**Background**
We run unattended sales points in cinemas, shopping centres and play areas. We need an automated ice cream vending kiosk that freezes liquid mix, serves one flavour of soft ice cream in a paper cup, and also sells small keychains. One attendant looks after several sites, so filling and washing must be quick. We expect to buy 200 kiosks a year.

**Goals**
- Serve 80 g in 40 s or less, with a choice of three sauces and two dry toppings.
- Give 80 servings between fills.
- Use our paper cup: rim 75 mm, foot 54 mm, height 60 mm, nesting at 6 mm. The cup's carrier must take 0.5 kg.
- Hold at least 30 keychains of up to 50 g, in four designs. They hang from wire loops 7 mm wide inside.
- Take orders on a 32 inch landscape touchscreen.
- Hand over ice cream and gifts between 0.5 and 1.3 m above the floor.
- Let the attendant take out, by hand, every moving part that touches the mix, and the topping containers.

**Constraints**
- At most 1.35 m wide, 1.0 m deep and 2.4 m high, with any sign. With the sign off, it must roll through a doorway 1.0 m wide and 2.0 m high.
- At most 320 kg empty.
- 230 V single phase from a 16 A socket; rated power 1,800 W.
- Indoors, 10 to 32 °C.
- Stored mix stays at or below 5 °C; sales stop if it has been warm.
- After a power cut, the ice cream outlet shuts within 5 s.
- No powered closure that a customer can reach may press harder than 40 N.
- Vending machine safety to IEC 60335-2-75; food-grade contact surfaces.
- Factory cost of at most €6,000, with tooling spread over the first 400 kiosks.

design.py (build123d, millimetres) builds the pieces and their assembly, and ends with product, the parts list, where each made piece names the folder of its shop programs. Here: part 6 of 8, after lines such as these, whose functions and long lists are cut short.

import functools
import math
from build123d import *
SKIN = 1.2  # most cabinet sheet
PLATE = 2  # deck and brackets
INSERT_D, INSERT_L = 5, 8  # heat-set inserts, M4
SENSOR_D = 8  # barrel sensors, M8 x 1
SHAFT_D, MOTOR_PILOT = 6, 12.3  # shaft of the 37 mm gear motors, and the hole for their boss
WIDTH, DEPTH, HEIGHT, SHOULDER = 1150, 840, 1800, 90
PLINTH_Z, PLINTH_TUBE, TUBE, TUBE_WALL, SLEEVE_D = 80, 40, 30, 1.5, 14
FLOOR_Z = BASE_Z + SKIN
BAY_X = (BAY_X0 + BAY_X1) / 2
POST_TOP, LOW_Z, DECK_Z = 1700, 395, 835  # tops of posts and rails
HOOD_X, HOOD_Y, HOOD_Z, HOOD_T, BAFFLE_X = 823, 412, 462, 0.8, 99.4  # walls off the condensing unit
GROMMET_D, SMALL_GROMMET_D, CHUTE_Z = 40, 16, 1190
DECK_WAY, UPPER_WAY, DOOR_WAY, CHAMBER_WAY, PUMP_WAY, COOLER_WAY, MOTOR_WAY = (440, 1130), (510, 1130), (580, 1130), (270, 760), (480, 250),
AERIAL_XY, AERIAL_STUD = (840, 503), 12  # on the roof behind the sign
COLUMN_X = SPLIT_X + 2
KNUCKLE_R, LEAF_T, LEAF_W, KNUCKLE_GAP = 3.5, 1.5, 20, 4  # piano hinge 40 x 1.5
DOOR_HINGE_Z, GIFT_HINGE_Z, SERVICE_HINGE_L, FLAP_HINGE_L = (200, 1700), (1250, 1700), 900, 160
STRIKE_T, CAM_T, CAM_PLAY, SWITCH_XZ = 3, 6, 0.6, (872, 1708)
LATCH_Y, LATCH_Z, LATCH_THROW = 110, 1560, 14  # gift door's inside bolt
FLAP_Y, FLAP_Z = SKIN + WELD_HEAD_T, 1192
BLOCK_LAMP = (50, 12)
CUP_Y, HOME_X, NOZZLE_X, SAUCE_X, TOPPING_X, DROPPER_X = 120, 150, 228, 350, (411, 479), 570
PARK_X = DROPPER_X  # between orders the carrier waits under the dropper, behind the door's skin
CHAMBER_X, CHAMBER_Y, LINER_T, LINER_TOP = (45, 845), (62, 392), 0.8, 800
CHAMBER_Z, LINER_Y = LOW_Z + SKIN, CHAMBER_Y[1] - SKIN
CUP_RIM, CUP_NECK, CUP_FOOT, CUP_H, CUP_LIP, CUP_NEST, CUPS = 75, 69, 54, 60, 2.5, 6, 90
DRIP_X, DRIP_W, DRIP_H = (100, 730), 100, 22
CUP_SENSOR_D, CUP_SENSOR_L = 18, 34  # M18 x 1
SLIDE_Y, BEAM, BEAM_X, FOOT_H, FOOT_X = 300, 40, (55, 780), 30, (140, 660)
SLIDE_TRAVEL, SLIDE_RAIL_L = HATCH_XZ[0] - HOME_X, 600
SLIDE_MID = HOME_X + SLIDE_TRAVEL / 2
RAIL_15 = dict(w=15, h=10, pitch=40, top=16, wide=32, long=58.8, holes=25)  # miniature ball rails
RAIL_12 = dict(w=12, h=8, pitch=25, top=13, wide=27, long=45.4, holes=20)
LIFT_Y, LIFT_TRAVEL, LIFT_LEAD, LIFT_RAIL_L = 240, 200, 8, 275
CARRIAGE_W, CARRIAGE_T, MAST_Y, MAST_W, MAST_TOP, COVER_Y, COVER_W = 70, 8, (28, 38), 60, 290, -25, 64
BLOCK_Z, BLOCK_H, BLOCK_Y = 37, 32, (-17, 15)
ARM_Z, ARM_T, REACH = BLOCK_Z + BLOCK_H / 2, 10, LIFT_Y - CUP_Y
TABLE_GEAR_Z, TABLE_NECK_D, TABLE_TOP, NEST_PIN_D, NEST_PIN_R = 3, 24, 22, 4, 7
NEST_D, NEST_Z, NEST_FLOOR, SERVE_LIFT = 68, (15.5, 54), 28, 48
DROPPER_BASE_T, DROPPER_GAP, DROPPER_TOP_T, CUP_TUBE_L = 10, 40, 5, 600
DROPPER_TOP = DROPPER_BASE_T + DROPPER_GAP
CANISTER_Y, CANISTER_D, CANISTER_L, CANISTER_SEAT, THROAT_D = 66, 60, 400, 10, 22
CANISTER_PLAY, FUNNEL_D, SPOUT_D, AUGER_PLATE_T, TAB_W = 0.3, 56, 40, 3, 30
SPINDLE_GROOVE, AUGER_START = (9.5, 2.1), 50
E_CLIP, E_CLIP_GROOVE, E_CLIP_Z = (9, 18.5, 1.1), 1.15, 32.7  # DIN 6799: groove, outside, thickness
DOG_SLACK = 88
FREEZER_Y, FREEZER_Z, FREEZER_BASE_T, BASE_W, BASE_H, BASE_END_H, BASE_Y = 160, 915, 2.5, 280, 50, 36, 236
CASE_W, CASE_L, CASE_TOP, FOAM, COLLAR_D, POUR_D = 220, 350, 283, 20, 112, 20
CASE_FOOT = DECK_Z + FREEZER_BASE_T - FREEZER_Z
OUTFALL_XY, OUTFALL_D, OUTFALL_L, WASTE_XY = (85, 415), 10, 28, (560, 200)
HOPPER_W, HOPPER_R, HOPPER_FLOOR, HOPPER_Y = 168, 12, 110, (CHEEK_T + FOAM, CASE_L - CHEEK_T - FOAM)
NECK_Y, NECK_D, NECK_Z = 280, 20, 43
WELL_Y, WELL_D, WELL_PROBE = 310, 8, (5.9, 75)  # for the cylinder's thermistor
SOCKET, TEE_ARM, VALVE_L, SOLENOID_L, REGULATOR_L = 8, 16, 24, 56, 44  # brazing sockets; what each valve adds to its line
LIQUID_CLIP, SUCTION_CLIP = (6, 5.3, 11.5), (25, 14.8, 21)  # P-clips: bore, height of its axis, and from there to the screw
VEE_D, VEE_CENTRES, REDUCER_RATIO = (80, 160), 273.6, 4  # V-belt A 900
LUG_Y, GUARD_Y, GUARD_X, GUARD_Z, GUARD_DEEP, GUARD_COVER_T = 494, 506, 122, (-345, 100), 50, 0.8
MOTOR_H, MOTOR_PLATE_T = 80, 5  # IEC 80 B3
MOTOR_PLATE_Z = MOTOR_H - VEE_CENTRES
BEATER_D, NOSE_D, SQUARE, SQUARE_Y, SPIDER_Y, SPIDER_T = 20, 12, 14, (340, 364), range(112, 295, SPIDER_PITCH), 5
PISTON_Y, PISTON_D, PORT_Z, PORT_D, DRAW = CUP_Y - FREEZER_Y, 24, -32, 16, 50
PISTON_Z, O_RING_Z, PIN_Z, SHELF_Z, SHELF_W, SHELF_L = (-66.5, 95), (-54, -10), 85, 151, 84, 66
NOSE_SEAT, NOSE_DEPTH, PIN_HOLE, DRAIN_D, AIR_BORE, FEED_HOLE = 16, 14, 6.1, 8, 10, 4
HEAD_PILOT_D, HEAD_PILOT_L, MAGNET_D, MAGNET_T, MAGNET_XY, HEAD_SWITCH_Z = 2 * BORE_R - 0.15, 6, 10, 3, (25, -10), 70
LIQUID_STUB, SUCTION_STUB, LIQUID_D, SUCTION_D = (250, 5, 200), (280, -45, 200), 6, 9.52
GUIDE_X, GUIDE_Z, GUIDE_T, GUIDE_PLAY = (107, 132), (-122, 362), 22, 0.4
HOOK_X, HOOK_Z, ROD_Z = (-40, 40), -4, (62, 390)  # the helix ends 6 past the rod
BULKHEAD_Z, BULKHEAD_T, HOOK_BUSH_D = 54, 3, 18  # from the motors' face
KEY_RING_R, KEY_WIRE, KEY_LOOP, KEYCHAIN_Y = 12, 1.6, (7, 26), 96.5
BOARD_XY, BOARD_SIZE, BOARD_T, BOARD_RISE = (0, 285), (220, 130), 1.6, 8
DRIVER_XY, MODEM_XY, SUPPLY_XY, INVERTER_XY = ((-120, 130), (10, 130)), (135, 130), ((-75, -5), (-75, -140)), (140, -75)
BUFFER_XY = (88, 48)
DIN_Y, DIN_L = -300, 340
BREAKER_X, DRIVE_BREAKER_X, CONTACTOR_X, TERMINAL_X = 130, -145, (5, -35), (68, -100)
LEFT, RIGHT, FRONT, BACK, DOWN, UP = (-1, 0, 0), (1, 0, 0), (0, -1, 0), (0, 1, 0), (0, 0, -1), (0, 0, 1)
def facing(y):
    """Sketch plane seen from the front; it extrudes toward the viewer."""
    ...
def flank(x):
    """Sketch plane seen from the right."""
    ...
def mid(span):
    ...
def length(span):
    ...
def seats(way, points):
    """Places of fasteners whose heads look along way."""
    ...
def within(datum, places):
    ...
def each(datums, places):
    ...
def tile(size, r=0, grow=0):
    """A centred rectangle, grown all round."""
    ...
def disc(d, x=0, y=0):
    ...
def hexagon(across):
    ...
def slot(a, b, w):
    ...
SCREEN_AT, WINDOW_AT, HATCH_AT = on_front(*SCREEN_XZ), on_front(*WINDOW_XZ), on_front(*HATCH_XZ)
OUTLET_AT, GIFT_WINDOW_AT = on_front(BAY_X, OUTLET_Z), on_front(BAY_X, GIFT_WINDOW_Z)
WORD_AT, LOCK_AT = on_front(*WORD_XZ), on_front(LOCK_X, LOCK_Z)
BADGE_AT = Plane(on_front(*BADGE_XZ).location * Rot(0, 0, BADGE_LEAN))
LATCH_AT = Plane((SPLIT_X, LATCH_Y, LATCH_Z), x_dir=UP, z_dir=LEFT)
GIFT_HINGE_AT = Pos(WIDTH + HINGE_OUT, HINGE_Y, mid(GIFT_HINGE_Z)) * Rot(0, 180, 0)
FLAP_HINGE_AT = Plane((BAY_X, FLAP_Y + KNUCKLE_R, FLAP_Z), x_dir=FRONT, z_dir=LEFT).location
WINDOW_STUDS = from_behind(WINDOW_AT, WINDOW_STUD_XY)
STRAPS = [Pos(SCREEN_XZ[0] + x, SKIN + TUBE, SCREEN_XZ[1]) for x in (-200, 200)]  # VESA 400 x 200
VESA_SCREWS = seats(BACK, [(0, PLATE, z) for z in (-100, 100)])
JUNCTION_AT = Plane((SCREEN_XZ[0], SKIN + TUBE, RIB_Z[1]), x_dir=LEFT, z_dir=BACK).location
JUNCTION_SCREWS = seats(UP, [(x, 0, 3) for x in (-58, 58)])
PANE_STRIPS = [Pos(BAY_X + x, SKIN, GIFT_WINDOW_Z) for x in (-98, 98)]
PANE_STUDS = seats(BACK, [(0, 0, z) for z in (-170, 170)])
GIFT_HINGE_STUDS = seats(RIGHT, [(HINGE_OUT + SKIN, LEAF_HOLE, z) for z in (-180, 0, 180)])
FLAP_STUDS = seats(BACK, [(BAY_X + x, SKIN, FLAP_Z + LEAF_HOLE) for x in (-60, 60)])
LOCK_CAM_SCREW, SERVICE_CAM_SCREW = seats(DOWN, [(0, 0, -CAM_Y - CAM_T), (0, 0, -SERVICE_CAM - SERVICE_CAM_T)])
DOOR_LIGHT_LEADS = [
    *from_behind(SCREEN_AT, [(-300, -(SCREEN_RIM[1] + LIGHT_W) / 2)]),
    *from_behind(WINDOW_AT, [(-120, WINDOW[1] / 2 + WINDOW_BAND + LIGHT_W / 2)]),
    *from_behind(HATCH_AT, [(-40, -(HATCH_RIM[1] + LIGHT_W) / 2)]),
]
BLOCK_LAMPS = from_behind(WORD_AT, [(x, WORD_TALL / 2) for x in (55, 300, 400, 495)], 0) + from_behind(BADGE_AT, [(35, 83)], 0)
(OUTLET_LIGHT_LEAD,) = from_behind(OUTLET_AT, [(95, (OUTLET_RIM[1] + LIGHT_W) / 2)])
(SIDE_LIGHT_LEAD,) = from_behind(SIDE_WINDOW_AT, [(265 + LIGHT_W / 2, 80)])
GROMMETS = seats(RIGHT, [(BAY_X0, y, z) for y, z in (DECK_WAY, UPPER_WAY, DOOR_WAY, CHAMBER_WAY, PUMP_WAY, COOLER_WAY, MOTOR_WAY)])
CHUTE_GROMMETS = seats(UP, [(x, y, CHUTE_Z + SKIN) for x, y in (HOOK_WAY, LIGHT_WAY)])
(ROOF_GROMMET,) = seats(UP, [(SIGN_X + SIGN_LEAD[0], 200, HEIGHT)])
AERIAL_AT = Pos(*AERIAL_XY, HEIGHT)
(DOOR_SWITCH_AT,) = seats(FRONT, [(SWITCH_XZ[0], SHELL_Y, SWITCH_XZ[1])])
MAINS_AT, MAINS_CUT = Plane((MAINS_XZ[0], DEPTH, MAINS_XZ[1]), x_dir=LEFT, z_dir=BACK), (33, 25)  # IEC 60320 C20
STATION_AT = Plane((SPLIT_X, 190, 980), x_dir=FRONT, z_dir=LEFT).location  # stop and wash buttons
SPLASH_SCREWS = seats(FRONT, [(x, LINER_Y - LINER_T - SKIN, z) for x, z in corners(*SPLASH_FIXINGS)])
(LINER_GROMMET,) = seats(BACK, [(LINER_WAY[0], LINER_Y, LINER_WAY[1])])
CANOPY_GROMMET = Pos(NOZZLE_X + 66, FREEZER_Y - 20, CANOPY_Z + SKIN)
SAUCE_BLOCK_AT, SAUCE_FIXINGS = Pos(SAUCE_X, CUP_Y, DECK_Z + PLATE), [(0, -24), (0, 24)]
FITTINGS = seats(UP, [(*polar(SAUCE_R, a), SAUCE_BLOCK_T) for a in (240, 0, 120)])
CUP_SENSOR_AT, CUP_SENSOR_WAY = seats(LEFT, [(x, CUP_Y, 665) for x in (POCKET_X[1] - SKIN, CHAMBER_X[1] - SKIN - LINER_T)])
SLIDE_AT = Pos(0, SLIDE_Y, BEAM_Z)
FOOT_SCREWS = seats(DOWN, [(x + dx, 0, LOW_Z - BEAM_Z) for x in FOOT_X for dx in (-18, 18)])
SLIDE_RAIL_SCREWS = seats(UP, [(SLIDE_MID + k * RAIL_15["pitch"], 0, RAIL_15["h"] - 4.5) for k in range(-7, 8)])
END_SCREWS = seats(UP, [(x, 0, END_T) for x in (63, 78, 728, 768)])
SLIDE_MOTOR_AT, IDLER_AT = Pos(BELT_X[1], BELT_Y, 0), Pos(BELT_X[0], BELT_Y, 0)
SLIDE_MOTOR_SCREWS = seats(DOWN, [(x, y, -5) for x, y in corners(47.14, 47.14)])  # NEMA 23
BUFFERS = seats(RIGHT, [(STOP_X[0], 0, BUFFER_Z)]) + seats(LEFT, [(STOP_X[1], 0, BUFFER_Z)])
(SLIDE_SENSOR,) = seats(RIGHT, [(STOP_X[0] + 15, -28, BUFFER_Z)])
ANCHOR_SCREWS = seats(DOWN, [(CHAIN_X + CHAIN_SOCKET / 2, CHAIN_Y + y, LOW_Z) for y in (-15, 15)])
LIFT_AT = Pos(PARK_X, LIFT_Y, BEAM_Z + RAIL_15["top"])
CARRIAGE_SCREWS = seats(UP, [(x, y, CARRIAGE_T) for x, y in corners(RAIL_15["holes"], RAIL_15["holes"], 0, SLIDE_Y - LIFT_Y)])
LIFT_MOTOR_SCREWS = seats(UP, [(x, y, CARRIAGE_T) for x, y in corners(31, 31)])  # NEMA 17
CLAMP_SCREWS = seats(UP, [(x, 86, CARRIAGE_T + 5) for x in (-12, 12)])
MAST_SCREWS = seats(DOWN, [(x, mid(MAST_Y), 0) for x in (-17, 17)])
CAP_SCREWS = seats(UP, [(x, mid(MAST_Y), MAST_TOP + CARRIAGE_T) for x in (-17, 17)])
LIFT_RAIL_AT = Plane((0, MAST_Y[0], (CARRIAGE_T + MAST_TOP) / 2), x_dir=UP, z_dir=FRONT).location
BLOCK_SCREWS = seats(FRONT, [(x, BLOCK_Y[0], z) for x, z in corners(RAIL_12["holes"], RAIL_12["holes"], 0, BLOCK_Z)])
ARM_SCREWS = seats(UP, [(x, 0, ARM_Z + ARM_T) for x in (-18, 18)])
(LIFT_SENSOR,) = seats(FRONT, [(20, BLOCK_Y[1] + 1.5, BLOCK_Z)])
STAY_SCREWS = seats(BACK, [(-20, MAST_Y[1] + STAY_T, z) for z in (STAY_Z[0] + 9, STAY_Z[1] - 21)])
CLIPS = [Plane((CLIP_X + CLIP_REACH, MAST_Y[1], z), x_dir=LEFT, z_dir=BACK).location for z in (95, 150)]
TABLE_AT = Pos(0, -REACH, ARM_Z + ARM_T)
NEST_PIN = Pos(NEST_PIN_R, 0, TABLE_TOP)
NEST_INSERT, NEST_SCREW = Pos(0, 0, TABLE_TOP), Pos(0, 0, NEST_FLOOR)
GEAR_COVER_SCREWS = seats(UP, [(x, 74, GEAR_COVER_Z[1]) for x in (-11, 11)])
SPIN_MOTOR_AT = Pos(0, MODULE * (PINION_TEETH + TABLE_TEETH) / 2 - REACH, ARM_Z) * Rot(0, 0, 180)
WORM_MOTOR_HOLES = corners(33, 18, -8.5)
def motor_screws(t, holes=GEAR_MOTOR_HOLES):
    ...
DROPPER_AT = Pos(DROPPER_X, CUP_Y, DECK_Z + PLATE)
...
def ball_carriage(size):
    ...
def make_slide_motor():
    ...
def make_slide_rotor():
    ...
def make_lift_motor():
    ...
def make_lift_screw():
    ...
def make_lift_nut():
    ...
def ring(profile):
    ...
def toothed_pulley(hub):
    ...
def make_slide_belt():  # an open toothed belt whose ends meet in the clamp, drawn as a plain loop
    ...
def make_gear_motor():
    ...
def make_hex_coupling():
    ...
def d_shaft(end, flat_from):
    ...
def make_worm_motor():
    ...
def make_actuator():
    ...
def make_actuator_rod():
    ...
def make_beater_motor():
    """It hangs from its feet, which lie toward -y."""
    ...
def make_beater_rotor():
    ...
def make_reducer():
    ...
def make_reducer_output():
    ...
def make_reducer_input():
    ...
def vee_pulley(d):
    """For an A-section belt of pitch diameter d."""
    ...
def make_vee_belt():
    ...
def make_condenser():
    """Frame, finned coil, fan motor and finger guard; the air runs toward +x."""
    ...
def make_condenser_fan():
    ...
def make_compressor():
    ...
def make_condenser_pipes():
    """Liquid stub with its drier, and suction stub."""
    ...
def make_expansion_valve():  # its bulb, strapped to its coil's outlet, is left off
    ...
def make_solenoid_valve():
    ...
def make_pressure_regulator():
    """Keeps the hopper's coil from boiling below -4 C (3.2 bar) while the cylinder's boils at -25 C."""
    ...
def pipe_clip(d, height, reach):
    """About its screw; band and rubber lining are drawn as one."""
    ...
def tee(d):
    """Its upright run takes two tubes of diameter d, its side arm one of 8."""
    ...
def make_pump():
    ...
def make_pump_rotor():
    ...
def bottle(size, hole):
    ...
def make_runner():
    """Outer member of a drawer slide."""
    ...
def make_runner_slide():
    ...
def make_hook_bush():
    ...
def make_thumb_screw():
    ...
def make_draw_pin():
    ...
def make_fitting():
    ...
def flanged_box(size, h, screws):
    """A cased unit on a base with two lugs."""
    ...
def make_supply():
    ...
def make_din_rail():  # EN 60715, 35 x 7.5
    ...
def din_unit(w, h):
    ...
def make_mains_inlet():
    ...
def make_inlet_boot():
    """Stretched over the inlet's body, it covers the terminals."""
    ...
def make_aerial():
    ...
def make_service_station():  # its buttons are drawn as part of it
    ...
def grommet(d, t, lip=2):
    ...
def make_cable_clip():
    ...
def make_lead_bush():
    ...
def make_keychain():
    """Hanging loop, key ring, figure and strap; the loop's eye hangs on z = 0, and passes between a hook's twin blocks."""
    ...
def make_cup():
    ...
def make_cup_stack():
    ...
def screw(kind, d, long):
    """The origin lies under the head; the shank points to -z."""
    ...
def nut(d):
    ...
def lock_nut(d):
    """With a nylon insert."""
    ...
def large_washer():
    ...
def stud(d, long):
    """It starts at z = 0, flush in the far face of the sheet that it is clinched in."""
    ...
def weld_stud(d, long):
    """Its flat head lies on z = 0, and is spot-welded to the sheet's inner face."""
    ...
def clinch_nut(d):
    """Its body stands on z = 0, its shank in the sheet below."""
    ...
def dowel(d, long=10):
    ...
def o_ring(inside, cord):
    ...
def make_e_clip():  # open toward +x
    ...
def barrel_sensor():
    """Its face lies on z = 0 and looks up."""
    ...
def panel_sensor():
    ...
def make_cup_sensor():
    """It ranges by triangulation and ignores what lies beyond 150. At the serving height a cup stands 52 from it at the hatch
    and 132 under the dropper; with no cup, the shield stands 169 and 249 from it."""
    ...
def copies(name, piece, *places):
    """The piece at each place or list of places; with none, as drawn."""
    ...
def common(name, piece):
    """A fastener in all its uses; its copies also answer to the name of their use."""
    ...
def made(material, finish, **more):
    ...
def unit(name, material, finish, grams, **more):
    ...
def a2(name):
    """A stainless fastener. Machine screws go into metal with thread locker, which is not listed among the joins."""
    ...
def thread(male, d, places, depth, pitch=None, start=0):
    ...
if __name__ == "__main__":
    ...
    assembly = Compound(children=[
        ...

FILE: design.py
        *copies("Screen light", light_strip(screen_rim), SCREEN_AT),  # Screen light
        *copies("Window diffuser", make_window_diffuser(), WINDOW_AT),  # Window diffuser
        *copies("Window bezel", make_window_bezel(), WINDOW_AT),  # Window bezel
        *copies("Window light", light_strip(window_rim), WINDOW_AT),  # Window light
        *copies("Hatch diffuser", make_hatch_diffuser(), HATCH_AT),  # Hatch diffuser
        *copies("Hatch bezel", make_hatch_bezel(), HATCH_AT),  # Hatch bezel
        *copies("Hatch light", light_strip(hatch_rim), HATCH_AT),  # Hatch light
        *copies("Window pane", make_window_pane(), WINDOW_AT),  # Window pane
        *copies("Window frame", make_window_frame(), WINDOW_AT),  # Window frame
        *copies("Window stud", stud(4, 15), each(WINDOW_STUDS, [FLUSH])),  # Window stud
        *copies("Lead bush", make_lead_bush(), DOOR_LIGHT_LEADS, OUTLET_LIGHT_LEAD, SIDE_LIGHT_LEAD),  # Lead bush
        *copies("Short block", make_short_block(), WORD_AT),  # Short block
        *copies("Short block face", make_short_block_face(), WORD_AT),  # Short block face
        *copies("Long block", make_long_block(), WORD_AT),  # Long block
        *copies("Long block face", make_long_block_face(), WORD_AT),  # Long block face
        *copies("Badge block", make_badge_block(), BADGE_AT),  # Badge block
        *copies("Badge face", make_badge_face(), BADGE_AT),  # Badge face
        *copies("Block lamp", flat(tile(BLOCK_LAMP, 1), 0, 5), BLOCK_LAMPS),  # Block lamp
        *copies("Touchscreen", make_touchscreen(), SCREEN_AT),  # Touchscreen
        *copies("Display", make_display(), SCREEN_AT),  # Display
        *copies("Screen strap", make_screen_strap(), STRAPS),  # Screen strap
        *copies("Screen screw", screw("ISO7380", 6, 10), each(STRAPS, VESA_SCREWS)),  # Screen screw
        *copies("Door junction", flanged_box((100, 44), 24, JUNCTION_SCREWS), JUNCTION_AT),  # Door junction
        *copies("Lock housing", make_lock_housing(), LOCK_AT),  # Lock housing
        *copies("Lock handle", make_lock_handle(), LOCK_AT),  # Lock handle
        *copies("Lock cam", make_lock_cam(), LOCK_AT),  # Lock cam
        *copies("Cam washer", large_washer(), LOCK_AT.location * LOCK_CAM_SCREW),  # Cam washer
        *copies("Door magnet", flat(disc(MAGNET_D), 0, MAGNET_T), seats(BACK, [(SWITCH_XZ[0], SKIN + TUBE, SWITCH_XZ[1])])),  # Door magnet
        *copies("Lock nut", barrel_nut(24, 27), LOCK_AT.offset(-STRIKE_T)),  # Lock nut
        *copies("Lock cam screw", screw("ISO7380", 5, 10), LOCK_AT.location * LOCK_CAM_SCREW * Pos(0, 0, 1.2)),  # Lock cam screw
        # Hatch shutter
        *copies("Shutter", make_shutter(), SHUTTER_AT),  # Shutter
        *copies("Left guide", make_left_guide(), SHUTTER_AT),  # Left guide
        *copies("Right guide", make_right_guide(), SHUTTER_AT),  # Right guide
        *copies("Rack", make_rack(), SHUTTER_AT),  # Rack
        *copies("Rack screw", screw("ISO7380", 3, 12), within(SHUTTER_AT, RACK_SCREWS)),  # Rack screw
        *copies("Guide stud", weld_stud(5, 30), within(SHUTTER_AT, GUIDE_STUDS)),  # Guide stud
        *copies("Guide nut", nut(5), [SHUTTER_AT * s * Pos(0, 0, GUIDE_T + PLATE * (k in (1, 2))) for k, s in enumerate(GUIDE_STUDS)]),  # Guide nut

        *copies("Shutter bracket", make_shutter_bracket(), SHUTTER_AT),  # Shutter bracket
        *copies("Shutter motor", make_worm_motor(), SHUTTER_AT * SHUTTER_MOTOR_AT),  # Shutter motor
        *copies("Shutter shaft", d_shaft(14, 3), SHUTTER_AT * SHUTTER_MOTOR_AT),  # Shutter shaft
        *copies("Shutter motor screw", screw("ISO7380", 3, 6), within(SHUTTER_AT * SHUTTER_MOTOR_AT, motor_screws(PLATE, WORM_MOTOR_HOLES))),  # Shutter motor screw
        *copies("Pinion", make_pinion(), SHUTTER_AT * SHUTTER_MOTOR_AT * Pos(0, 0, 6), LIFT_AT * SPIN_MOTOR_AT * Pos(0, 0, ARM_T + TABLE_GEAR_Z)),  # Pinion
        *copies("Limit sensor", barrel_sensor(), within(SHUTTER_AT, LIMIT_SENSORS)),  # Limit sensor
        *copies("Beam sensor", barrel_sensor(), within(SHUTTER_AT, BEAM_SENSORS)),  # Beam sensor
        # Gift door
        *copies("Gift door", make_gift_door()),  # Gift door
        *copies("Gift shoulder strip", make_gift_shoulder_strip(), Pos(WIDTH - SHOULDER, 0, HEIGHT - SHOULDER)),  # Gift shoulder strip
        *copies("Gift hinge", make_gift_hinge(), GIFT_HINGE_AT),  # Gift hinge
        *copies("Gift leaf", hinge_leaf(length(GIFT_HINGE_Z), -1), GIFT_HINGE_AT),  # Gift leaf
        *copies("Hinge stud", stud(4, 8), each(within(GIFT_HINGE_AT, GIFT_HINGE_STUDS), [FLUSH])),  # Hinge stud
        *copies("Latch tongue", make_latch_tongue(), Pos(COLUMN_X + SKIN, LATCH_Y, LATCH_Z)),  # Latch tongue
        *copies("Latch body", make_latch_body(), LATCH_AT),  # Latch body
        *copies("Latch bolt", make_latch_bolt(), LATCH_AT),  # Latch bolt
        *copies("Gift pane", make_gift_pane(), GIFT_WINDOW_AT),  # Gift pane
        *copies("Pane strip", make_pane_strip(), PANE_STRIPS),  # Pane strip
        *copies("Pane stud", weld_stud(4, 12), each(PANE_STRIPS, PANE_STUDS), FLAP_STUDS),  # Pane stud
        *copies("Outlet diffuser", make_outlet_diffuser(), OUTLET_AT),  # Outlet diffuser
        *copies("Outlet bezel", make_outlet_bezel(), OUTLET_AT),  # Outlet bezel
        *copies("Outlet light", light_strip(outlet_rim), OUTLET_AT),  # Outlet light
        *copies("Flap hinge", make_flap_hinge(), FLAP_HINGE_AT),  # Flap hinge
        *copies("Flap leaf", hinge_leaf(FLAP_HINGE_L, -1), FLAP_HINGE_AT),  # Flap leaf
        *copies("Gift flap", make_gift_flap(), Pos(BAY_X, FLAP_Y + LEAF_T, FLAP_Z)),  # Gift flap
        # Gift drawers
        *copies("Runner", make_runner(), each(DRAWERS, RUNNERS)),  # Runner
        *copies("Runner slide", make_runner_slide(), each(DRAWERS, RUNNERS)),  # Runner slide
        *copies("Gift tray", make_gift_tray(), DRAWERS),  # Gift tray
        *copies("Hook bulkhead", make_hook_bulkhead(), DRAWERS),  # Hook bulkhead
        *copies("Hook bush", make_hook_bush(), each(ALL_HOOKS, [Pos(0, 0, BULKHEAD_Z)])),  # Hook bush
        *copies("Tray nut", clinch_nut(4), each(each(DRAWERS, RUNNERS), TRAY_NUTS)),  # Tray nut
        *copies("Tray screw", screw("ISO7380", 4, 6), each(each(DRAWERS, RUNNERS), TRAY_SCREWS)),  # Tray screw
        *copies("Hook head", make_hook_head(), each(DRAWERS, HEADS)),  # Hook head
        *copies("Hook cover", make_hook_cover(), each(DRAWERS, HEADS)),  # Hook cover
        *copies("Hook motor", make_gear_motor(), ALL_HOOKS),  # Hook motor
        *copies("Hook shaft", d_shaft(21, 9), ALL_HOOKS),  # Hook shaft
        *copies("Hook motor screw", screw("ISO7380", 3, 4), each(ALL_HOOKS, motor_screws(SKIN))),  # Hook motor screw
        *copies("Helix hub", make_helix_hub(), ALL_HOOKS),  # Helix hub
        *copies("Hub screw", screw("ISO4026", 4, 5), each(ALL_HOOKS + AUGERS, [HUB_SCREW])),  # Hub screw
        *copies("Hook rod", make_hook_rod(), ALL_HOOKS),  # Hook rod
        *copies("Gift helix", make_gift_helix(), ALL_HOOKS),  # Gift helix
        *copies("Keychain", make_keychain(), each(DRAWERS, [Pos(x, KEYCHAIN_Y, HOOK_Z + SHAFT_D / 2) for x in HOOK_X])),  # Keychain
        *copies("Gift lamp", flat(tile((10, 420)), 0, 3), GIFT_LAMPS),  # Gift lamp
        *copies("Rear lamp", flat(tile((240, 10)), 0, 3), REAR_LAMP_AT),  # Rear lamp
        # Serving chamber
        *copies("Chamber floor", make_chamber_floor()),  # Chamber floor
        *copies("Chamber end", make_chamber_end(), [Pos(0, mid(CHAMBER_Y), LOW_Z) * flank(x).location for x in (CHAMBER_X[0], CHAMBER_X[1] - SKIN)]),  # Chamber end
        *copies("Liner", make_liner()),  # Liner
        *copies("Splash plate", make_splash_plate()),  # Splash plate
        *copies("Deck", make_deck()),  # Deck
        *copies("Head canopy", make_head_canopy()),  # Head canopy
        *copies("Sauce block", make_sauce_block(), SAUCE_BLOCK_AT),  # Sauce block
        *copies("Pocket wall", make_pocket_wall()),  # Pocket wall
        *copies("Pocket floor", make_pocket_floor()),  # Pocket floor
        *copies("Pocket roof", make_pocket_roof()),  # Pocket roof
        *copies("Cup shield", make_cup_shield()),  # Cup shield
        *copies("Shield stay", make_shield_stay(), LIFT_AT),  # Shield stay
        *copies("Stay screw", screw("ISO4762", 4, 12), within(LIFT_AT, STAY_SCREWS)),  # Stay screw
        *copies("Splash screw", screw("ISO7380", 4, 8), SPLASH_SCREWS),  # Splash screw
        *copies("Drip tray", make_drip_tray(), DRIP_AT),  # Drip tray
        *copies("Drip tray end", make_drip_tray_end(), [DRIP_AT * flank(x).location for x in (-length(DRIP_X) / 2, length(DRIP_X) / 2 - SKIN)]),  # Drip tray end
        *copies("Drip grate", make_drip_grate(), DRIP_AT),  # Drip grate
        *copies("Cup sensor", make_cup_sensor(), CUP_SENSOR_AT),  # Cup sensor
        *copies("Cup sensor nut", barrel_nut(CUP_SENSOR_D, 24), CUP_SENSOR_AT),  # Cup sensor nut
        *copies("Door switch", panel_sensor(), DOOR_SWITCH_AT),  # Door switch
        *copies("Sensor nut", flat(hexagon(13) - disc(SENSOR_D), 0, 4), DOOR_SWITCH_AT * Pos(0, 0, -SKIN) * OVER, SENSOR_LOCKS),  # Sensor nut
        # Cup slide
        *copies("Slide beam", make_slide_beam(), SLIDE_AT),  # Slide beam
        *copies("Slot cover", make_slot_cover(), SLIDE_AT),  # Slot cover
        *copies("Slide foot", make_slide_foot(), [Pos(x, SLIDE_Y, CHAMBER_Z) for x in FOOT_X]),  # Slide foot
        *copies("Foot screw", screw("ISO7380", 6, 40), within(SLIDE_AT, FOOT_SCREWS)),  # Foot screw
        *copies("Slide rail", ball_rail(RAIL_15, SLIDE_RAIL_L), SLIDE_AT * Pos(SLIDE_MID, 0, 0)),  # Slide rail
        *copies("Slide carriage", ball_carriage(RAIL_15), SLIDE_AT * Pos(PARK_X, 0, 0)),  # Slide carriage
        *copies("Slide rail screw", screw("ISO4762", 3, 12), within(SLIDE_AT, SLIDE_RAIL_SCREWS)),  # Slide rail screw
        *copies("Idler plate", make_idler_plate(), SLIDE_AT),  # Idler plate
        *copies("Slide motor plate", make_slide_motor_plate(), SLIDE_AT),  # Slide motor plate
        *copies("End screw", screw("ISO4762", 5, 12), within(SLIDE_AT, END_SCREWS)),  # End screw
        *copies("Buffer", ring([(0, -6), (2, -6), (2, 0), (7.5, 0), (7.5, 15.5, 1), (0, 15.5)]), within(SLIDE_AT, BUFFERS)),  # Buffer
        *copies("Slide motor", make_slide_motor(), SLIDE_AT * SLIDE_MOTOR_AT),  # Slide motor
        *copies("Slide rotor", make_slide_rotor(), SLIDE_AT * SLIDE_MOTOR_AT),  # Slide rotor
        *copies("Slide motor screw", screw("ISO4762", 4, 10), within(SLIDE_AT * SLIDE_MOTOR_AT, SLIDE_MOTOR_SCREWS)),  # Slide motor screw
        *copies("Slide pulley", toothed_pulley(True), SLIDE_AT * SLIDE_MOTOR_AT),  # Slide pulley
        *copies("Pulley screw", screw("ISO4026", 4, 4), SLIDE_AT * SLIDE_MOTOR_AT * PULLEY_SCREW),  # Pulley screw
        *copies("Idler", toothed_pulley(False), SLIDE_AT * IDLER_AT),  # Idler
        *copies("Idler post", make_idler_post(), SLIDE_AT * IDLER_AT),  # Idler post
        *copies("Idler screw", screw("ISO7380", 5, 35), SLIDE_AT * IDLER_AT * Pos(0, 0, IDLER_POST[-1][1])),  # Idler screw
        *copies("Idler nut", lock_nut(5), SLIDE_AT * IDLER_AT * OVER),  # Idler nut
        *copies("Slide belt", make_slide_belt(), SLIDE_AT),  # Slide belt
        *copies("Home sensor", barrel_sensor(), SLIDE_AT * SLIDE_SENSOR, LIFT_AT * LIFT_SENSOR),  # Home sensor
        *copies("Carriage plate", make_carriage_plate(), LIFT_AT),  # Carriage plate
        *copies("Carriage screw", screw("ISO4762", 3, 12), within(LIFT_AT, CARRIAGE_SCREWS)),  # Carriage screw
        *copies("Belt clamp", make_belt_clamp(), LIFT_AT),  # Belt clamp
        *copies("Clamp screw", screw("ISO4762", 4, 12), within(LIFT_AT, CLAMP_SCREWS)),  # Clamp screw
        *copies("Chain anchor", make_chain_anchor()),  # Chain anchor
        *copies("Anchor screw", screw("TAPPING", 4.2, 13), ANCHOR_SCREWS),  # Anchor screw
        *copies("Chain hanger", make_chain_hanger(), LIFT_AT),  # Chain hanger
        *copies("Cable clip", make_cable_clip(), within(LIFT_AT, CLIPS)),  # Cable clip
        # Cup lift and turntable
        *copies("Mast", make_mast(), LIFT_AT),  # Mast
        *copies("Lift cap", make_lift_cap(), LIFT_AT),  # Lift cap
        *copies("Lift block", make_lift_block(), LIFT_AT),  # Lift block
        *copies("Cup arm", make_cup_arm(), LIFT_AT),  # Cup arm
        *copies("Lift cover", make_lift_cover(), LIFT_AT),  # Lift cover
        *copies("Mast screw", screw("ISO4762", 5, 20), within(LIFT_AT, MAST_SCREWS)),  # Mast screw
        *copies("Cap screw", screw("ISO4762", 5, 20), within(LIFT_AT, CAP_SCREWS)),  # Cap screw
        *copies("Lift motor screw", screw("ISO4762", 3, 12), within(LIFT_AT, LIFT_MOTOR_SCREWS)),  # Lift motor screw
        *copies("Block screw", screw("ISO4762", 3, 35), within(LIFT_AT, BLOCK_SCREWS)),  # Block screw
        *copies("Arm screw", screw("ISO4762", 4, 20), within(LIFT_AT, ARM_SCREWS)),  # Arm screw
        *copies("Lift rail", ball_rail(RAIL_12, LIFT_RAIL_L), LIFT_AT * LIFT_RAIL_AT),  # Lift rail
        *copies("Lift carriage", ball_carriage(RAIL_12), LIFT_AT * Pos(0, 0, BLOCK_Z - LIFT_RAIL_AT.position.Z) * LIFT_RAIL_AT),  # Lift carriage
        *copies("Lift motor", make_lift_motor(), LIFT_AT),  # Lift motor
        *copies("Lead screw", make_lift_screw(), LIFT_AT),  # Lead screw
        *copies("Lift nut", make_lift_nut(), LIFT_AT),  # Lift nut
        *copies("Lift bush", ring([(4.03, -6.5), (5.02, -6.5), (5.02, 0), (7.5, 0), (7.5, 1), (4.03, 1)]), LIFT_AT * Pos(0, 0, MAST_TOP + CARRIAGE_T)),  # Lift bush
        *copies("Spin motor", make_gear_motor(), LIFT_AT * SPIN_MOTOR_AT),  # Spin motor
        *copies("Spin shaft", d_shaft(21, 9), LIFT_AT * SPIN_MOTOR_AT),  # Spin shaft
        *copies("Bearing outer", round_tube(28, 5.4, 0, 8), LIFT_AT * TABLE_AT * Pos(0, 0, -8)),  # Bearing outer
        *copies("Bearing inner", round_tube(17.1, 2.55, 0, 8), LIFT_AT * TABLE_AT * Pos(0, 0, -8)),  # Bearing inner
        *copies("Turntable", make_turntable(), TURNTABLE_AT),  # Turntable
        *copies("Nest pin", dowel(NEST_PIN_D), TURNTABLE_AT * NEST_PIN * Pos(0, 0, -7)),  # Nest pin
        *copies("Cup nest", make_cup_nest(), TURNTABLE_AT),  # Cup nest
        *copies("Nest screw", screw("ISO10642", 4, 12), TURNTABLE_AT * NEST_SCREW),  # Nest screw
        *copies("Insert", round_tube(INSERT_D, (INSERT_D - 4) / 2, -INSERT_L, 0), TURNTABLE_AT * NEST_INSERT),  # Insert
        *copies("Gear cover", make_gear_cover(), LIFT_AT * TABLE_AT),  # Gear cover
        *copies("Gear cover screw", screw("ISO7380", 3, 20), within(LIFT_AT * TABLE_AT, GEAR_COVER_SCREWS)),  # Gear cover screw
        *copies("Table washer", large_washer(), LIFT_AT * TABLE_AT * Pos(0, 0, -8) * OVER),  # Table washer
        *copies("Table screw", screw("ISO7380", 5, 20), LIFT_AT * TABLE_AT * Pos(0, 0, -9.2) * OVER),  # Table screw
        *copies("Cup", make_cup(), LIFT_AT * TABLE_AT * Pos(0, 0, NEST_FLOOR + CUP_H - CUP_LIP)),  # Cup
        # Cup dropper
        *copies("Dropper base", make_dropper_base(), DROPPER_AT),  # Dropper base
        *copies("Dropper top", make_dropper_top(), DROPPER_AT),  # Dropper top
        *copies("Dropper ring", make_dropper_ring(), DROPPER_AT),  # Dropper ring
        *copies("Driving screw", make_driving_screw(), SCROLLS_AT[0]),  # Driving screw
        *copies("Hex coupling", make_hex_coupling(), DROPPER_AT * SCROLLS[0]),  # Hex coupling
        *copies("Coupling screw", screw("ISO4026", 3, 3), DROPPER_AT * SCROLLS[0] * COUPLING_SCREW),  # Coupling screw
        *copies("Dropper screw", make_dropper_screw(), SCROLLS_AT[1:]),  # Dropper screw
        *copies("Cup tube", make_cup_tube(), DROPPER_AT * Pos(0, 0, DROPPER_TOP)),  # Cup tube
        *copies("Tube cap", make_tube_cap(), DROPPER_AT * Pos(0, 0, DROPPER_TOP + CUP_TUBE_L)),  # Tube cap
        *copies("Pivot pin", dowel(6), each(within(DROPPER_AT, PIVOTS), [OVER])),  # Pivot pin
        *copies("Spacer", flat(hexagon(7) - disc(4), 0, DROPPER_GAP), [DROPPER_AT * Pos(x, y, DROPPER_BASE_T) for x, y in SPACER_XY]),  # Spacer
        *copies("Spacer low screw", screw("ISO7380", 4, 20), within(DROPPER_AT, SPACER_LOW_SCREWS)),  # Spacer low screw
        *copies("Dropper motor", make_gear_motor(), DROPPER_AT * DROPPER_MOTOR_AT),  # Dropper motor
        *copies("Dropper shaft", d_shaft(21, 9), DROPPER_AT * DROPPER_MOTOR_AT),  # Dropper shaft
        *copies("Turn sensor", barrel_sensor(), DROPPER_AT * DROPPER_SENSOR),  # Turn sensor
        *copies("Turn target", dowel(6), DROPPER_AT * SCROLLS[2] * TURN_TARGET * OVER),  # Turn target
        *copies("Cup stack", make_cup_stack(), DROPPER_AT * Pos(0, 0, STACK_Z)),  # Cup stack
        # Toppings and sauces
        *copies("Trough", make_trough(), TOPPINGS),  # Trough
        *copies("Trough screw", make_thumb_screw(), each(TOPPINGS, TROUGH_SCREWS)),  # Trough screw
        *copies("Canister", make_canister(), each(TOPPINGS, [CANISTER_AT])),  # Canister
        *copies("Canister lid", make_canister_lid(), each(TOPPINGS, [CANISTER_AT * Pos(0, 0, CANISTER_L)])),  # Canister lid
        *copies("Auger plate", make_auger_plate(), AUGERS),  # Auger plate
        *copies("Auger motor", make_gear_motor(), AUGERS),  # Auger motor
        *copies("Auger shaft", d_shaft(21, 9), AUGERS),  # Auger shaft
        *copies("Auger motor screw", screw("ISO10642", 3, 6), each(AUGERS, motor_screws(AUGER_PLATE_T))),  # Auger motor screw
        *copies("Drive dog", make_drive_dog(), AUGERS),  # Drive dog
        *copies("Auger spindle", make_auger_spindle(), each(AUGERS, [Rot(0, 0, -DOG_SLACK / 2)])),  # Auger spindle
        *copies("Spindle ring", o_ring(SPINDLE_GROOVE[0], 1.5), each(AUGERS, [Pos(0, 0, SPINDLE_SEAL_Z)])),  # Spindle ring
        *copies("Spindle clip", make_e_clip(), each(AUGERS, [Pos(0, 0, E_CLIP_Z)])),  # Spindle clip
        *copies("Auger", make_auger(), AUGERS),  # Auger
        *copies("Topping flap", make_topping_flap(), TOPPINGS),  # Topping flap
        *copies("Spout", make_spout(), [Pos(x, CUP_Y, DECK_Z + PLATE) for x in TOPPING_X]),  # Spout
        *copies("Sauce rack", make_sauce_rack(), SAUCE_AT),  # Sauce rack
        *copies("Pump", make_pump(), within(SAUCE_AT, PUMPS)),  # Pump
        *copies("Pump rotor", make_pump_rotor(), within(SAUCE_AT, PUMPS)),  # Pump rotor
        *copies("Bottle", bottle((66, 110), 7), BOTTLES),  # Bottle
        *copies("Waste can", bottle((240, 160), 16), Pos(*WASTE_XY, FLOOR_Z)),  # Waste can
        # Freezer
        *copies("Freezer base", make_freezer_base(), FREEZER_AT),  # Freezer base
        *copies("Base end", make_base_end(), FREEZER_AT),  # Base end
        *copies("Base saddle", make_base_saddle(), FREEZER_AT),  # Base saddle
        *copies("Outfall", make_outfall(), FREEZER_AT * Pos(*OUTFALL_XY, CASE_FOOT)),  # Outfall
        *copies("Freezer back", make_freezer_back(), FREEZER_AT),  # Freezer back
        *copies("Freezer belly", make_freezer_belly(), FREEZER_AT),  # Freezer belly
        *copies("Hopper", make_hopper(), FREEZER_AT),  # Hopper
        *copies("Sensor lug", make_sensor_lug(), FREEZER_AT),  # Sensor lug
        *copies("Switch lug", make_switch_lug(), FREEZER_AT),  # Switch lug
        *copies("Draw bracket", make_draw_bracket(), FREEZER_AT),  # Draw bracket
        *copies("Freezer front", make_freezer_front(), FREEZER_AT),  # Freezer front
        *copies("Hopper lid", make_hopper_lid(), FREEZER_AT * Pos(0, 0, CASE_TOP + SKIN + LID_T) * Rot(0, 180, 0)),  # Hopper lid
        *copies("Lid foam", make_lid_foam(), FREEZER_AT),  # Lid foam
        *copies("Lid liner", make_lid_liner(), FREEZER_AT),  # Lid liner
        *copies("Feed neck", make_feed_neck(), FREEZER_AT * Pos(0, NECK_Y, 0)),  # Feed neck
        *copies("Air tube", make_air_tube(), FREEZER_AT * Pos(0, NECK_Y, HOPPER_FLOOR + SKIN)),  # Air tube
        *copies("Mix probe", make_mix_probe(), FREEZER_AT * PROBE_AT),  # Mix probe
        *copies("Probe nut", nut(8), FREEZER_AT * PROBE_AT * Pos(0, 0, LID_T)),  # Probe nut
        *copies("Freezer side", make_freezer_side(), within(FREEZER_AT, CASE_SIDES)),  # Freezer side
        *copies("Case foam", make_case_foam(), FREEZER_AT),  # Case foam
        *copies("Cylinder", make_cylinder(), BEATER_AT),  # Cylinder
        *copies("Cylinder end", make_cylinder_end(), BEATER_AT),  # Cylinder end
        *copies("Probe well", make_probe_well(), FREEZER_AT * WELL_AT),  # Probe well
        *copies("Barrel probe", dowel(*WELL_PROBE), FREEZER_AT * WELL_AT),  # Barrel probe
        *copies("Front collar", make_front_collar(), BEATER_AT),  # Front collar

        *copies("Drive bell", make_drive_bell(), BEATER_AT),  # Drive bell
        *copies("Beater shaft", make_beater_shaft(), BEATER_AT),  # Beater shaft
        *copies("Beater helix", make_beater_helix(), BEATER_AT * Rot(0, 0, 72)),  # Beater helix
        *copies("Beater spider", make_beater_spider(), [BEATER_AT * Pos(0, 0, y) for y in SPIDER_Y]),  # Beater spider
        *copies("Pusher core", make_pusher_core(), BEATER_AT),  # Pusher core
        *copies("Pusher flight", make_pusher_flight(), BEATER_AT),  # Pusher flight
        *copies("Scraper blade", make_scraper_blade(), BEATER_AT, BEATER_AT * Rot(0, 0, 180)),  # Scraper blade
        *copies("Shaft seal", make_shaft_seal(), BEATER_AT),  # Shaft seal
        *copies("Dispensing door", make_dispensing_door(), FREEZER_AT),  # Dispensing door
        *copies("Nose bush", make_nose_bush(), BEATER_AT * Pos(0, 0, NOSE_DEPTH)),  # Nose bush
        *copies("Head magnet", flat(disc(MAGNET_D), 0, MAGNET_T), FREEZER_AT * HEAD_MAGNET * OVER),  # Head magnet
        *copies("Head switch", panel_sensor(), FREEZER_AT * HEAD_SWITCH),  # Head switch
        *copies("Door gasket", make_door_gasket(), BEATER_AT),  # Door gasket
        *copies("Door stud", flat(disc(8), -40, 40), [FREEZER_AT * k * Pos(0, 0, 14) for k in KNOBS]),  # Door stud
        *copies("Hand nut", make_hand_nut(), within(FREEZER_AT, KNOBS)),  # Hand nut
        *copies("Piston", make_piston(), PISTON_AT),  # Piston
        *copies("Piston ring", o_ring(GROOVE_D, 2.5), [PISTON_AT * Pos(0, 0, z) for z in O_RING_Z]),  # Piston ring
        *copies("Star cap", make_star_cap(), PISTON_AT),  # Star cap
        *copies("Sauce fitting", make_fitting(), within(SAUCE_BLOCK_AT, FITTINGS)),  # Sauce fitting
        *copies("Draw bracket screw", screw("ISO4762", 5, 10), within(FREEZER_AT, DRAW_BRACKET_SCREWS)),  # Draw bracket screw
        *copies("Actuator", make_actuator(), PISTON_AT),  # Actuator
        *copies("Actuator rod", make_actuator_rod(), PISTON_AT),  # Actuator rod
        *copies("Draw pin", make_draw_pin(), within(PISTON_AT, seats(RIGHT, [(PISTON_D / 2, 0, PIN_Z)]))),  # Draw pin
        *copies("Freezer bolt", screw("ISO4762", 8, 45), within(FREEZER_AT, FREEZER_BOLTS)),  # Freezer bolt
        *copies("Freezer nut", lock_nut(8), [FREEZER_AT * b * Pos(0, 0, -FREEZER_BASE_T - TUBE) * OVER for b in FREEZER_BOLTS]),  # Freezer nut
        # Beater drive and refrigeration
        *copies("Reducer", make_reducer(), BEATER_AT),  # Reducer
        *copies("Reducer output", make_reducer_output(), BEATER_AT),  # Reducer output
        *copies("Reducer input", make_reducer_input(), BEATER_AT),  # Reducer input
        *copies("Reducer screw", screw("ISO4762", 6, 35), within(BEATER_AT, REDUCER_SCREWS)),  # Reducer screw
        *copies("Beater motor", make_beater_motor(), MOTOR_AT),  # Beater motor
        *copies("Beater rotor", make_beater_rotor(), MOTOR_AT),  # Beater rotor
        *copies("Motor plate", make_motor_plate(), FREEZER_AT),  # Motor plate
        *copies("Motor bolt", screw("ISO4762", 8, 25), within(FREEZER_AT, MOTOR_BOLTS)),  # Motor bolt
        *copies("Motor nut", lock_nut(8), [FREEZER_AT * b * Pos(0, 0, -MOTOR_PLATE_T - 10) * OVER for b in MOTOR_BOLTS]),  # Motor nut
        *copies("Hanger", flat(disc(10), -150, 150), hangers(CASE_FOOT + 14)),  # Hanger
        *copies("Hanger nut", nut(10), *map(hangers, (CASE_FOOT, CASE_FOOT - FREEZER_BASE_T - 8.4, MOTOR_PLATE_Z + MOTOR_PLATE_T)), each(hangers(MOTOR_PLATE_Z), [OVER])),  # Hanger nut
        *copies("Motor pulley", vee_pulley(VEE_D[0]), MOTOR_AT),  # Motor pulley
        *copies("Reducer pulley", vee_pulley(VEE_D[1]), BEATER_AT),  # Reducer pulley
        *copies("Vee screw", screw("ISO4026", 6, 8), MOTOR_AT * VEE_SCREW, BEATER_AT * VEE_SCREW),  # Vee screw
        *copies("Vee belt", make_vee_belt(), BEATER_AT),  # Vee belt
        *copies("Speed sensor", barrel_sensor(), FREEZER_AT * SPEED_SENSOR),  # Speed sensor
        *copies("Guard plate", make_guard_plate(), FREEZER_AT),  # Guard plate
        *copies("Guard cover", make_guard_cover(), FREEZER_AT * facing(GUARD_Y + SKIN + GUARD_DEEP + GUARD_COVER_T).location),  # Guard cover
        *copies("Guard spacer", flat(hexagon(7) - disc(4), 0, GUARD_DEEP), within(FREEZER_AT, GUARD_SPACERS)),  # Guard spacer
        *copies("Guard cover screw", screw("ISO7380", 4, 8), each(within(FREEZER_AT, GUARD_SPACERS), [Pos(0, 0, GUARD_DEEP + GUARD_COVER_T)])),  # Guard cover screw
        *copies("Evaporator", make_evaporator(), FREEZER_AT),  # Evaporator
        *copies("Hopper coil", make_hopper_coil(), FREEZER_AT),  # Hopper coil
        *copies("Suction line", make_suction_line(), FREEZER_AT),  # Suction line
        *copies("Liquid line", make_liquid_line(), FREEZER_AT),  # Liquid line
        *copies("Suction branch", make_suction_branch(), FREEZER_AT),  # Suction branch
        *copies("Liquid branch", make_liquid_branch(), FREEZER_AT),  # Liquid branch
        *copies("Suction tee", tee(SUCTION_D), FREEZER_AT * Pos(*SUCTION_TEE)),  # Suction tee
        *copies("Liquid tee", tee(LIQUID_D), FREEZER_AT * Pos(*LIQUID_TEE)),  # Liquid tee
        *copies("Lagging", make_lagging(), FREEZER_AT),  # Lagging
        *copies("Expansion valve", make_expansion_valve(), within(FREEZER_AT, VALVES)),  # Expansion valve
        *copies("Solenoid valve", make_solenoid_valve(), each(within(FREEZER_AT, VALVES), [Pos(0, VALVE_L, 0)])),  # Solenoid valve
        *copies("Pressure regulator", make_pressure_regulator(), FREEZER_AT * REGULATOR_AT),  # Pressure regulator
        *copies("Short shelf", make_short_shelf(), VALVE_SHELVES[::2]),  # Short shelf
        *copies("Long shelf", make_long_shelf(), VALVE_SHELVES[1]),  # Long shelf
        *copies("Pipe stay", make_pipe_stay()),  # Pipe stay
        *copies("Liquid clip", pipe_clip(*LIQUID_CLIP), LIQUID_CLIPS),  # Liquid clip
        *copies("Suction clip", pipe_clip(*SUCTION_CLIP), SUCTION_CLIPS),  # Suction clip
        *copies("Condenser", make_condenser(), CONDENSER_AT),  # Condenser
        *copies("Condenser fan", make_condenser_fan(), FAN_AT),  # Condenser fan
        *copies("Compressor", make_compressor(), CONDENSER_AT),  # Compressor
        *copies("Condenser pipes", make_condenser_pipes(), CONDENSER_AT),  # Condenser pipes
        *copies("Condenser bolt", screw("ISO4762", 8, 16), within(CONDENSER_AT, CONDENSER_BOLTS)),  # Condenser bolt
        # Electrics
        *copies("Electrical plate", make_electrical_plate(), PANEL_AT),  # Electrical plate
        *copies("Controller board", make_controller_board(), PANEL_AT * Pos(*BOARD_XY, BOARD_RISE - SKIN)),  # Controller board
        *copies("Board post", round_tube(4.2, 0.6, 0, BOARD_RISE), within(PANEL_AT, BOARD_POSTS)),  # Board post
        *copies("Board screw", screw("ISO7380", 3, 6), [PANEL_AT * p * Pos(0, 0, BOARD_RISE + BOARD_T) for p in BOARD_POSTS]),  # Board screw
        *copies("Stepper driver", flanged_box((94, 75), 34, DRIVER_SCREWS), within(PANEL_AT, DRIVERS)),  # Stepper driver
        *copies("Modem", flanged_box((80, 60), 25, MODEM_SCREWS), PANEL_AT * Pos(*MODEM_XY)),  # Modem
        *copies("Aerial", make_aerial(), AERIAL_AT),  # Aerial
        *copies("Aerial nut", barrel_nut(AERIAL_STUD, 17), AERIAL_AT),  # Aerial nut
        *copies("Capacitor module", flanged_box((80, 50), 45, MODEM_SCREWS), PANEL_AT * Pos(*BUFFER_XY)),  # Capacitor module
        *copies("Inverter", flanged_box((72, 142), 115, INVERTER_SCREWS), PANEL_AT * Pos(*INVERTER_XY)),  # Inverter
        *copies("Drive supply", make_supply(), PANEL_AT * SUPPLIES[0]),  # Drive supply
        *copies("Light supply", make_supply(), PANEL_AT * SUPPLIES[1]),  # Light supply
        *copies("Supply screw", screw("ISO7380", 4, 5), within(PANEL_AT, each(SUPPLIES, SUPPLY_SCREWS))),  # Supply screw
        *copies("DIN rail", make_din_rail(), PANEL_AT),  # DIN rail
        *copies("Breaker", din_unit(36, 75), PANEL_AT * Pos(BREAKER_X, DIN_Y)),  # Breaker
        *copies("Contactor", din_unit(36, 68), [PANEL_AT * Pos(x, DIN_Y) for x in CONTACTOR_X]),  # Contactor
        *copies("Terminal block", din_unit(70, 48), PANEL_AT * Pos(TERMINAL_X[0], DIN_Y)),  # Terminal block
        *copies("Fuse block", din_unit(70, 48), PANEL_AT * Pos(TERMINAL_X[1], DIN_Y)),  # Fuse block
        *copies("Drive breaker", din_unit(18, 75), PANEL_AT * Pos(DRIVE_BREAKER_X, DIN_Y)),  # Drive breaker
        *copies("Mains inlet", make_mains_inlet(), MAINS_AT),  # Mains inlet
        *copies("Inlet boot", make_inlet_boot(), MAINS_AT),  # Inlet boot
        *copies("Service station", make_service_station(), STATION_AT),  # Service station
        *copies("Earth stud", stud(5, 12), each(EARTH_STUDS[:-1], [FLUSH]), EARTH_STUDS[-1] * Pos(0, 0, -FREEZER_BASE_T)),  # Earth stud
        *copies("Earth tag", flat(slot((0, 0), (14, 0), 10) - disc(5.3), 0, 1), EARTH_STUDS),  # Earth tag
        *copies("Earth nut", lock_nut(5), each(EARTH_STUDS, [Pos(0, 0, 1)])),  # Earth nut
        *copies("Grommet", grommet(GROMMET_D, SKIN), GROMMETS, CHUTE_GROMMETS),  # Grommet
        *copies("Roof grommet", grommet(SMALL_GROMMET_D, SKIN, 0.6), ROOF_GROMMET, CANOPY_GROMMET),  # Roof grommet
        *copies("Liner grommet", grommet(GROMMET_D, LINER_T), LINER_GROMMET, SUCTION_WAY),  # Liner grommet
        *copies("Small grommet", grommet(SMALL_GROMMET_D, LINER_T, 0.6), CUP_SENSOR_WAY, LIQUID_WAY, seats(RIGHT, [(HOOD_X, *COOLER_WAY)])),  # Small grommet
        # Fasteners of several assemblies
        *common("Tapping screw", screw("TAPPING", 4.2, 9.5)),  # Tapping screw
        *common("Socket screw M3", screw("ISO4762", 3, 10)),  # Socket screw M3
        *common("Button screw M3", screw("ISO7380", 3, 8)),  # Button screw M3
        *common("Button screw M4 short", screw("ISO7380", 4, 10)),  # Button screw M4 short
        *common("Button screw M4 long", screw("ISO7380", 4, 12)),  # Button screw M4 long
        *common("Button screw M5", screw("ISO7380", 5, 10)),  # Button screw M5
        *common("Hex nut M4", nut(4)),  # Hex nut M4
    ])

    S235, DC01, DX51D, SS304 = "mild steel S235", "steel DC01", "galvanised steel DX51D", "stainless steel 304"
    AL6061, ACRYLIC, POM, PA12 = "aluminium 6061-T6", "acrylic", "acetal (POM)", "PA12"
    PHENOLIC, BROWN = "phenolic laminate", "#6b4a2a plastic"
    PINK, BLUE, NAVY, ROSE, MAGENTA = "#dc8fa0 paint", "#1468b4 paint", "#14385c plastic", "#96606c plastic", "#f020e8 plastic"
    DARK = "#3a3438 paint"
    OPAL, WHITE, AMBER, STAINLESS, ANODISED = "#ffffff plastic", "white plastic", "#ff9a5c clear plastic", "stainless steel", "aluminium"
    CASTOR = "levelling castor 52, plate 73 x 73, 250 kg"
    CAM_LOCK, HANDLE_LOCK = "cam lock 19 x 16, 2 keys", "vending handle lock 32 x 84, quarter turn"
    PLUNGER, RUNNER = "index plunger 8 with flange, sprung", "ball-bearing drawer slide 35 x 400 with hold-in detent and release lever, 25 kg"
    SCREEN = "32 inch open-frame touchscreen with computer, 12 V 60 W"
    SLIDE_GUIDE = "profile rail and carriage miniature 15, long, 600 long, 6.37 kN"
    LIFT_GUIDE = "profile rail and carriage miniature 12, long, 275 long, 3.72 kN"
    SLIDE_STEPPER = "hybrid stepper motor NEMA 23, 56 long, 2.8 A, 1.2 N m, with socket"
    LIFT_STEPPER = "stepper motor NEMA 17 with lead screw Tr8 x 8 x 300 and nut, 1.7 A, with socket"
    FEED_MOTOR = "DC gear motor GB37 with socket, 24 V 0.5 A, 60 rpm, 0.5 N m"
    SPIN_MOTOR, WORM_MOTOR = "DC gear motor GB37 with encoder, 24 V 0.5 A, 100 rpm, 0.35 N m", "DC worm gear motor 4632 with socket, 24 V 0.4 A, 100 rpm, 0.18 N m"
    HOOK_MOTOR = "DC gear motor GB37 with encoder, 24 V 0.5 A, 35 rpm, 0.7 N m"
    PUMP = "peristaltic pump with gear motor, 24 V 8 W, 100 rpm, 0.3 N m"
    ACTUATOR = "electric linear actuator 24 V, 400 N, 15 mm/s, stroke 50, with end switches"
    REDUCER = "planetary reducer 80, 4:1, 100 N m, square socket 14"
    BEATER_MOTOR = "three-phase induction motor, frame 80 on feet, 230 V 3.3 A, 0.75 kW, 1400 rpm"
    CONDENSING_UNIT = "R290 condensing unit with fan motor, 230 V 570 W"

    pieces = {
        # Cabinet
        "Plinth front": made(S235, PINK),
        "Plinth side": made(S235, PINK),
        "Plinth cross": made(S235, PINK),
        "Castor pad": made(S235, PINK),
        "Floor": made(DC01, PINK),
        "Post": made(S235, PINK),
        "Side rail": made(S235, PINK),
        "Low rail": made(S235, PINK),
        "Deck rail": made(S235, PINK),
        "Deck arm": made(S235, PINK),
        "Plinth sleeve": made(S235, PINK),
        "Rail sleeve": made(S235, PINK),
        "Hood": made(DC01, PINK),
        "Hood end": made(DC01, PINK),
        "Hood baffle": made(DC01, PINK),
        "Coil gasket": made("foam", "black rubber"),
        "Hood plug": unit("blind rubber grommet for a 16 mm hole, 0.8 mm panel", "rubber", "black rubber", 1, flexible=True),
        "Left side": made(DC01, PINK),
        "Right side": made(DC01, PINK),
        "Roof": made(DC01, PINK),
        "Rear wall": made(DC01, PINK),
        "Partition": made(DC01, PINK),
        "Gift chute": made(DC01, PINK),
        "Gift baffle": made(DC01, PINK),
        "Door strike": made(S235, PINK),
        "Sill strip": unit("self-adhesive EPDM sponge door seal 10 x 11, 1 m", "foam", "dark grey rubber", 20),
        "Head strip": unit("self-adhesive EPDM sponge door seal 10 x 11, 0.95 m", "foam", "dark grey rubber", 10),
        "Column bracket": made(S235, PINK),
        "Drawer rail": made(S235, "#35282c paint"),
        "Column front": made(DC01, BLUE),
        "Column top screw": a2("ISO7380 M4x8"),
        "Rear panel": made(DC01, PINK),
        "Insect mesh": unit("woven stainless insect mesh, 0.6 mm openings, 118 x 170, with adhesive rim", SS304, STAINLESS, 18),
        "Rear screw": unit("security screw M5 x 8, button head, hexagon socket with pin, stainless", SS304, STAINLESS, 2, threads=thread(True, 5, [Location()], 8)),
        "Clinch nut": {"bought": "CLINCH M5"},
        "Inlet grille": made(DC01, PINK),
        "Castor plate": unit(CASTOR, "steel", "zinc steel", 150),
        "Castor body": unit(CASTOR, "aluminium", "#cfcdb8 paint", 300, threads=thread(False, 12, [Pos(-12, 0, 34)], 22, 1.75)),
        "Castor foot": unit(CASTOR, "PA6", "#4a2022 plastic", 110, threads=thread(True, 12, [Pos(0, 0, 34)], 22, 1.75)),
        "Castor wheel": unit(CASTOR, "PA6", "#38393b plastic", 60),
        "Castor screw": a2("ISO7380 M6x10"),
        # Side window and service door
        "Side diffuser": made(ACRYLIC, OPAL),
        "Side bezel": made(ACRYLIC, NAVY),
        "Side light": unit("LED strip in a PVC sheath, 12 V 11 W, 1.9 m", "PVC", OPAL, 130),
        "Side pane": made(ACRYLIC, AMBER),
        "Service door": made(DC01, PINK),
        "Service stile": made(S235, PINK),
        "Service plate": made(S235, PINK),
        "Service keeper": made(S235, PINK),
        "Service hinge": unit("piano hinge 40 x 1.5, 900 long", S235, "steel", 360),
        "Service leaf": unit("piano hinge 40 x 1.5, 900 long", S235, "steel", 270),
        "Service lock": unit(CAM_LOCK, "zinc", "chrome", 18, threads=thread(True, 19, [Location()], 16, 1)),
        "Service plug": unit(CAM_LOCK, "zinc", "chrome", 14, threads=thread(False, 5, [SERVICE_CAM_SCREW], 9)),
        "Service keys": unit(CAM_LOCK, "brass", "#33357f plastic", 16),
        "Service cam": unit("lock cam 35, 4 thick, square 7", "steel", "zinc steel", 26),
        "Service lock nut": unit("panel nut M19 x 1", "steel", "zinc steel", 3, threads=thread(False, 19, [Pos(0, 0, -SKIN)], 3, 1)),
        "Service cam screw": a2("ISO7380 M5x6"),
        # Roof sign
        "Sign foot": made(DC01, PINK),
        "Sign back": made(DX51D, "zinc steel"),
        "Sign case": made(ACRYLIC, "#62666e plastic"),
        "Sign diffuser": made(ACRYLIC, OPAL),
        "Sign face": made(ACRYLIC, MAGENTA),
        "Sign lamp": unit("LED strip, self-adhesive, 12 V 14 W, 1 m", "silicone", OPAL, 35),
        # Front door
        "Door": made(DC01, PINK),
        "Shoulder strip": made(DC01, PINK),
        "Door sill": made(DC01, PINK),
        "Door rib": made(S235, PINK),
        "Door stile": made(S235, PINK),
        "Lock plate": made(S235, PINK),
        "Door hinge": unit("piano hinge 40 x 1.5, 1500 long", S235, "steel", 600),
        "Door leaf": unit("piano hinge 40 x 1.5, 1500 long", S235, "steel", 450),
        "Hinge rivet": unit("blind rivet 4.8 x 8, dome, steel, grip 2.5 to 4", "mild steel", "zinc steel", 1.6, set=True),
        "Screen diffuser": made(ACRYLIC, OPAL),
        "Screen bezel": made(ACRYLIC, NAVY),
        "Screen light": unit("LED strip in a PVC sheath, 12 V 16 W, 2.6 m", "PVC", OPAL, 180),
        "Window diffuser": made(ACRYLIC, OPAL),
        "Window bezel": made(ACRYLIC, NAVY),
        "Window light": unit("LED strip in a PVC sheath, 12 V 11 W, 1.85 m", "PVC", OPAL, 130),
        "Hatch diffuser": made(ACRYLIC, OPAL),
        "Hatch bezel": made(ACRYLIC, ROSE),
        "Hatch light": unit("LED strip in a PVC sheath, 12 V 5 W, 0.9 m", "PVC", OPAL, 60),
        "Window pane": made(ACRYLIC, "#241a18 clear plastic"),
        "Window frame": made(DX51D, "zinc steel"),
        "Window stud": {"bought": "STUD M4x15", "finish": PINK},
        "Lead bush": unit("push-in insulating bush 5 x 3.5, nylon", "PA6", WHITE, 0.1),
        "Short block": made(ACRYLIC, OPAL),
        "Short block face": made(ACRYLIC, MAGENTA),
        "Long block": made(ACRYLIC, OPAL),
        "Long block face": made(ACRYLIC, MAGENTA),
        "Badge block": made(ACRYLIC, OPAL),
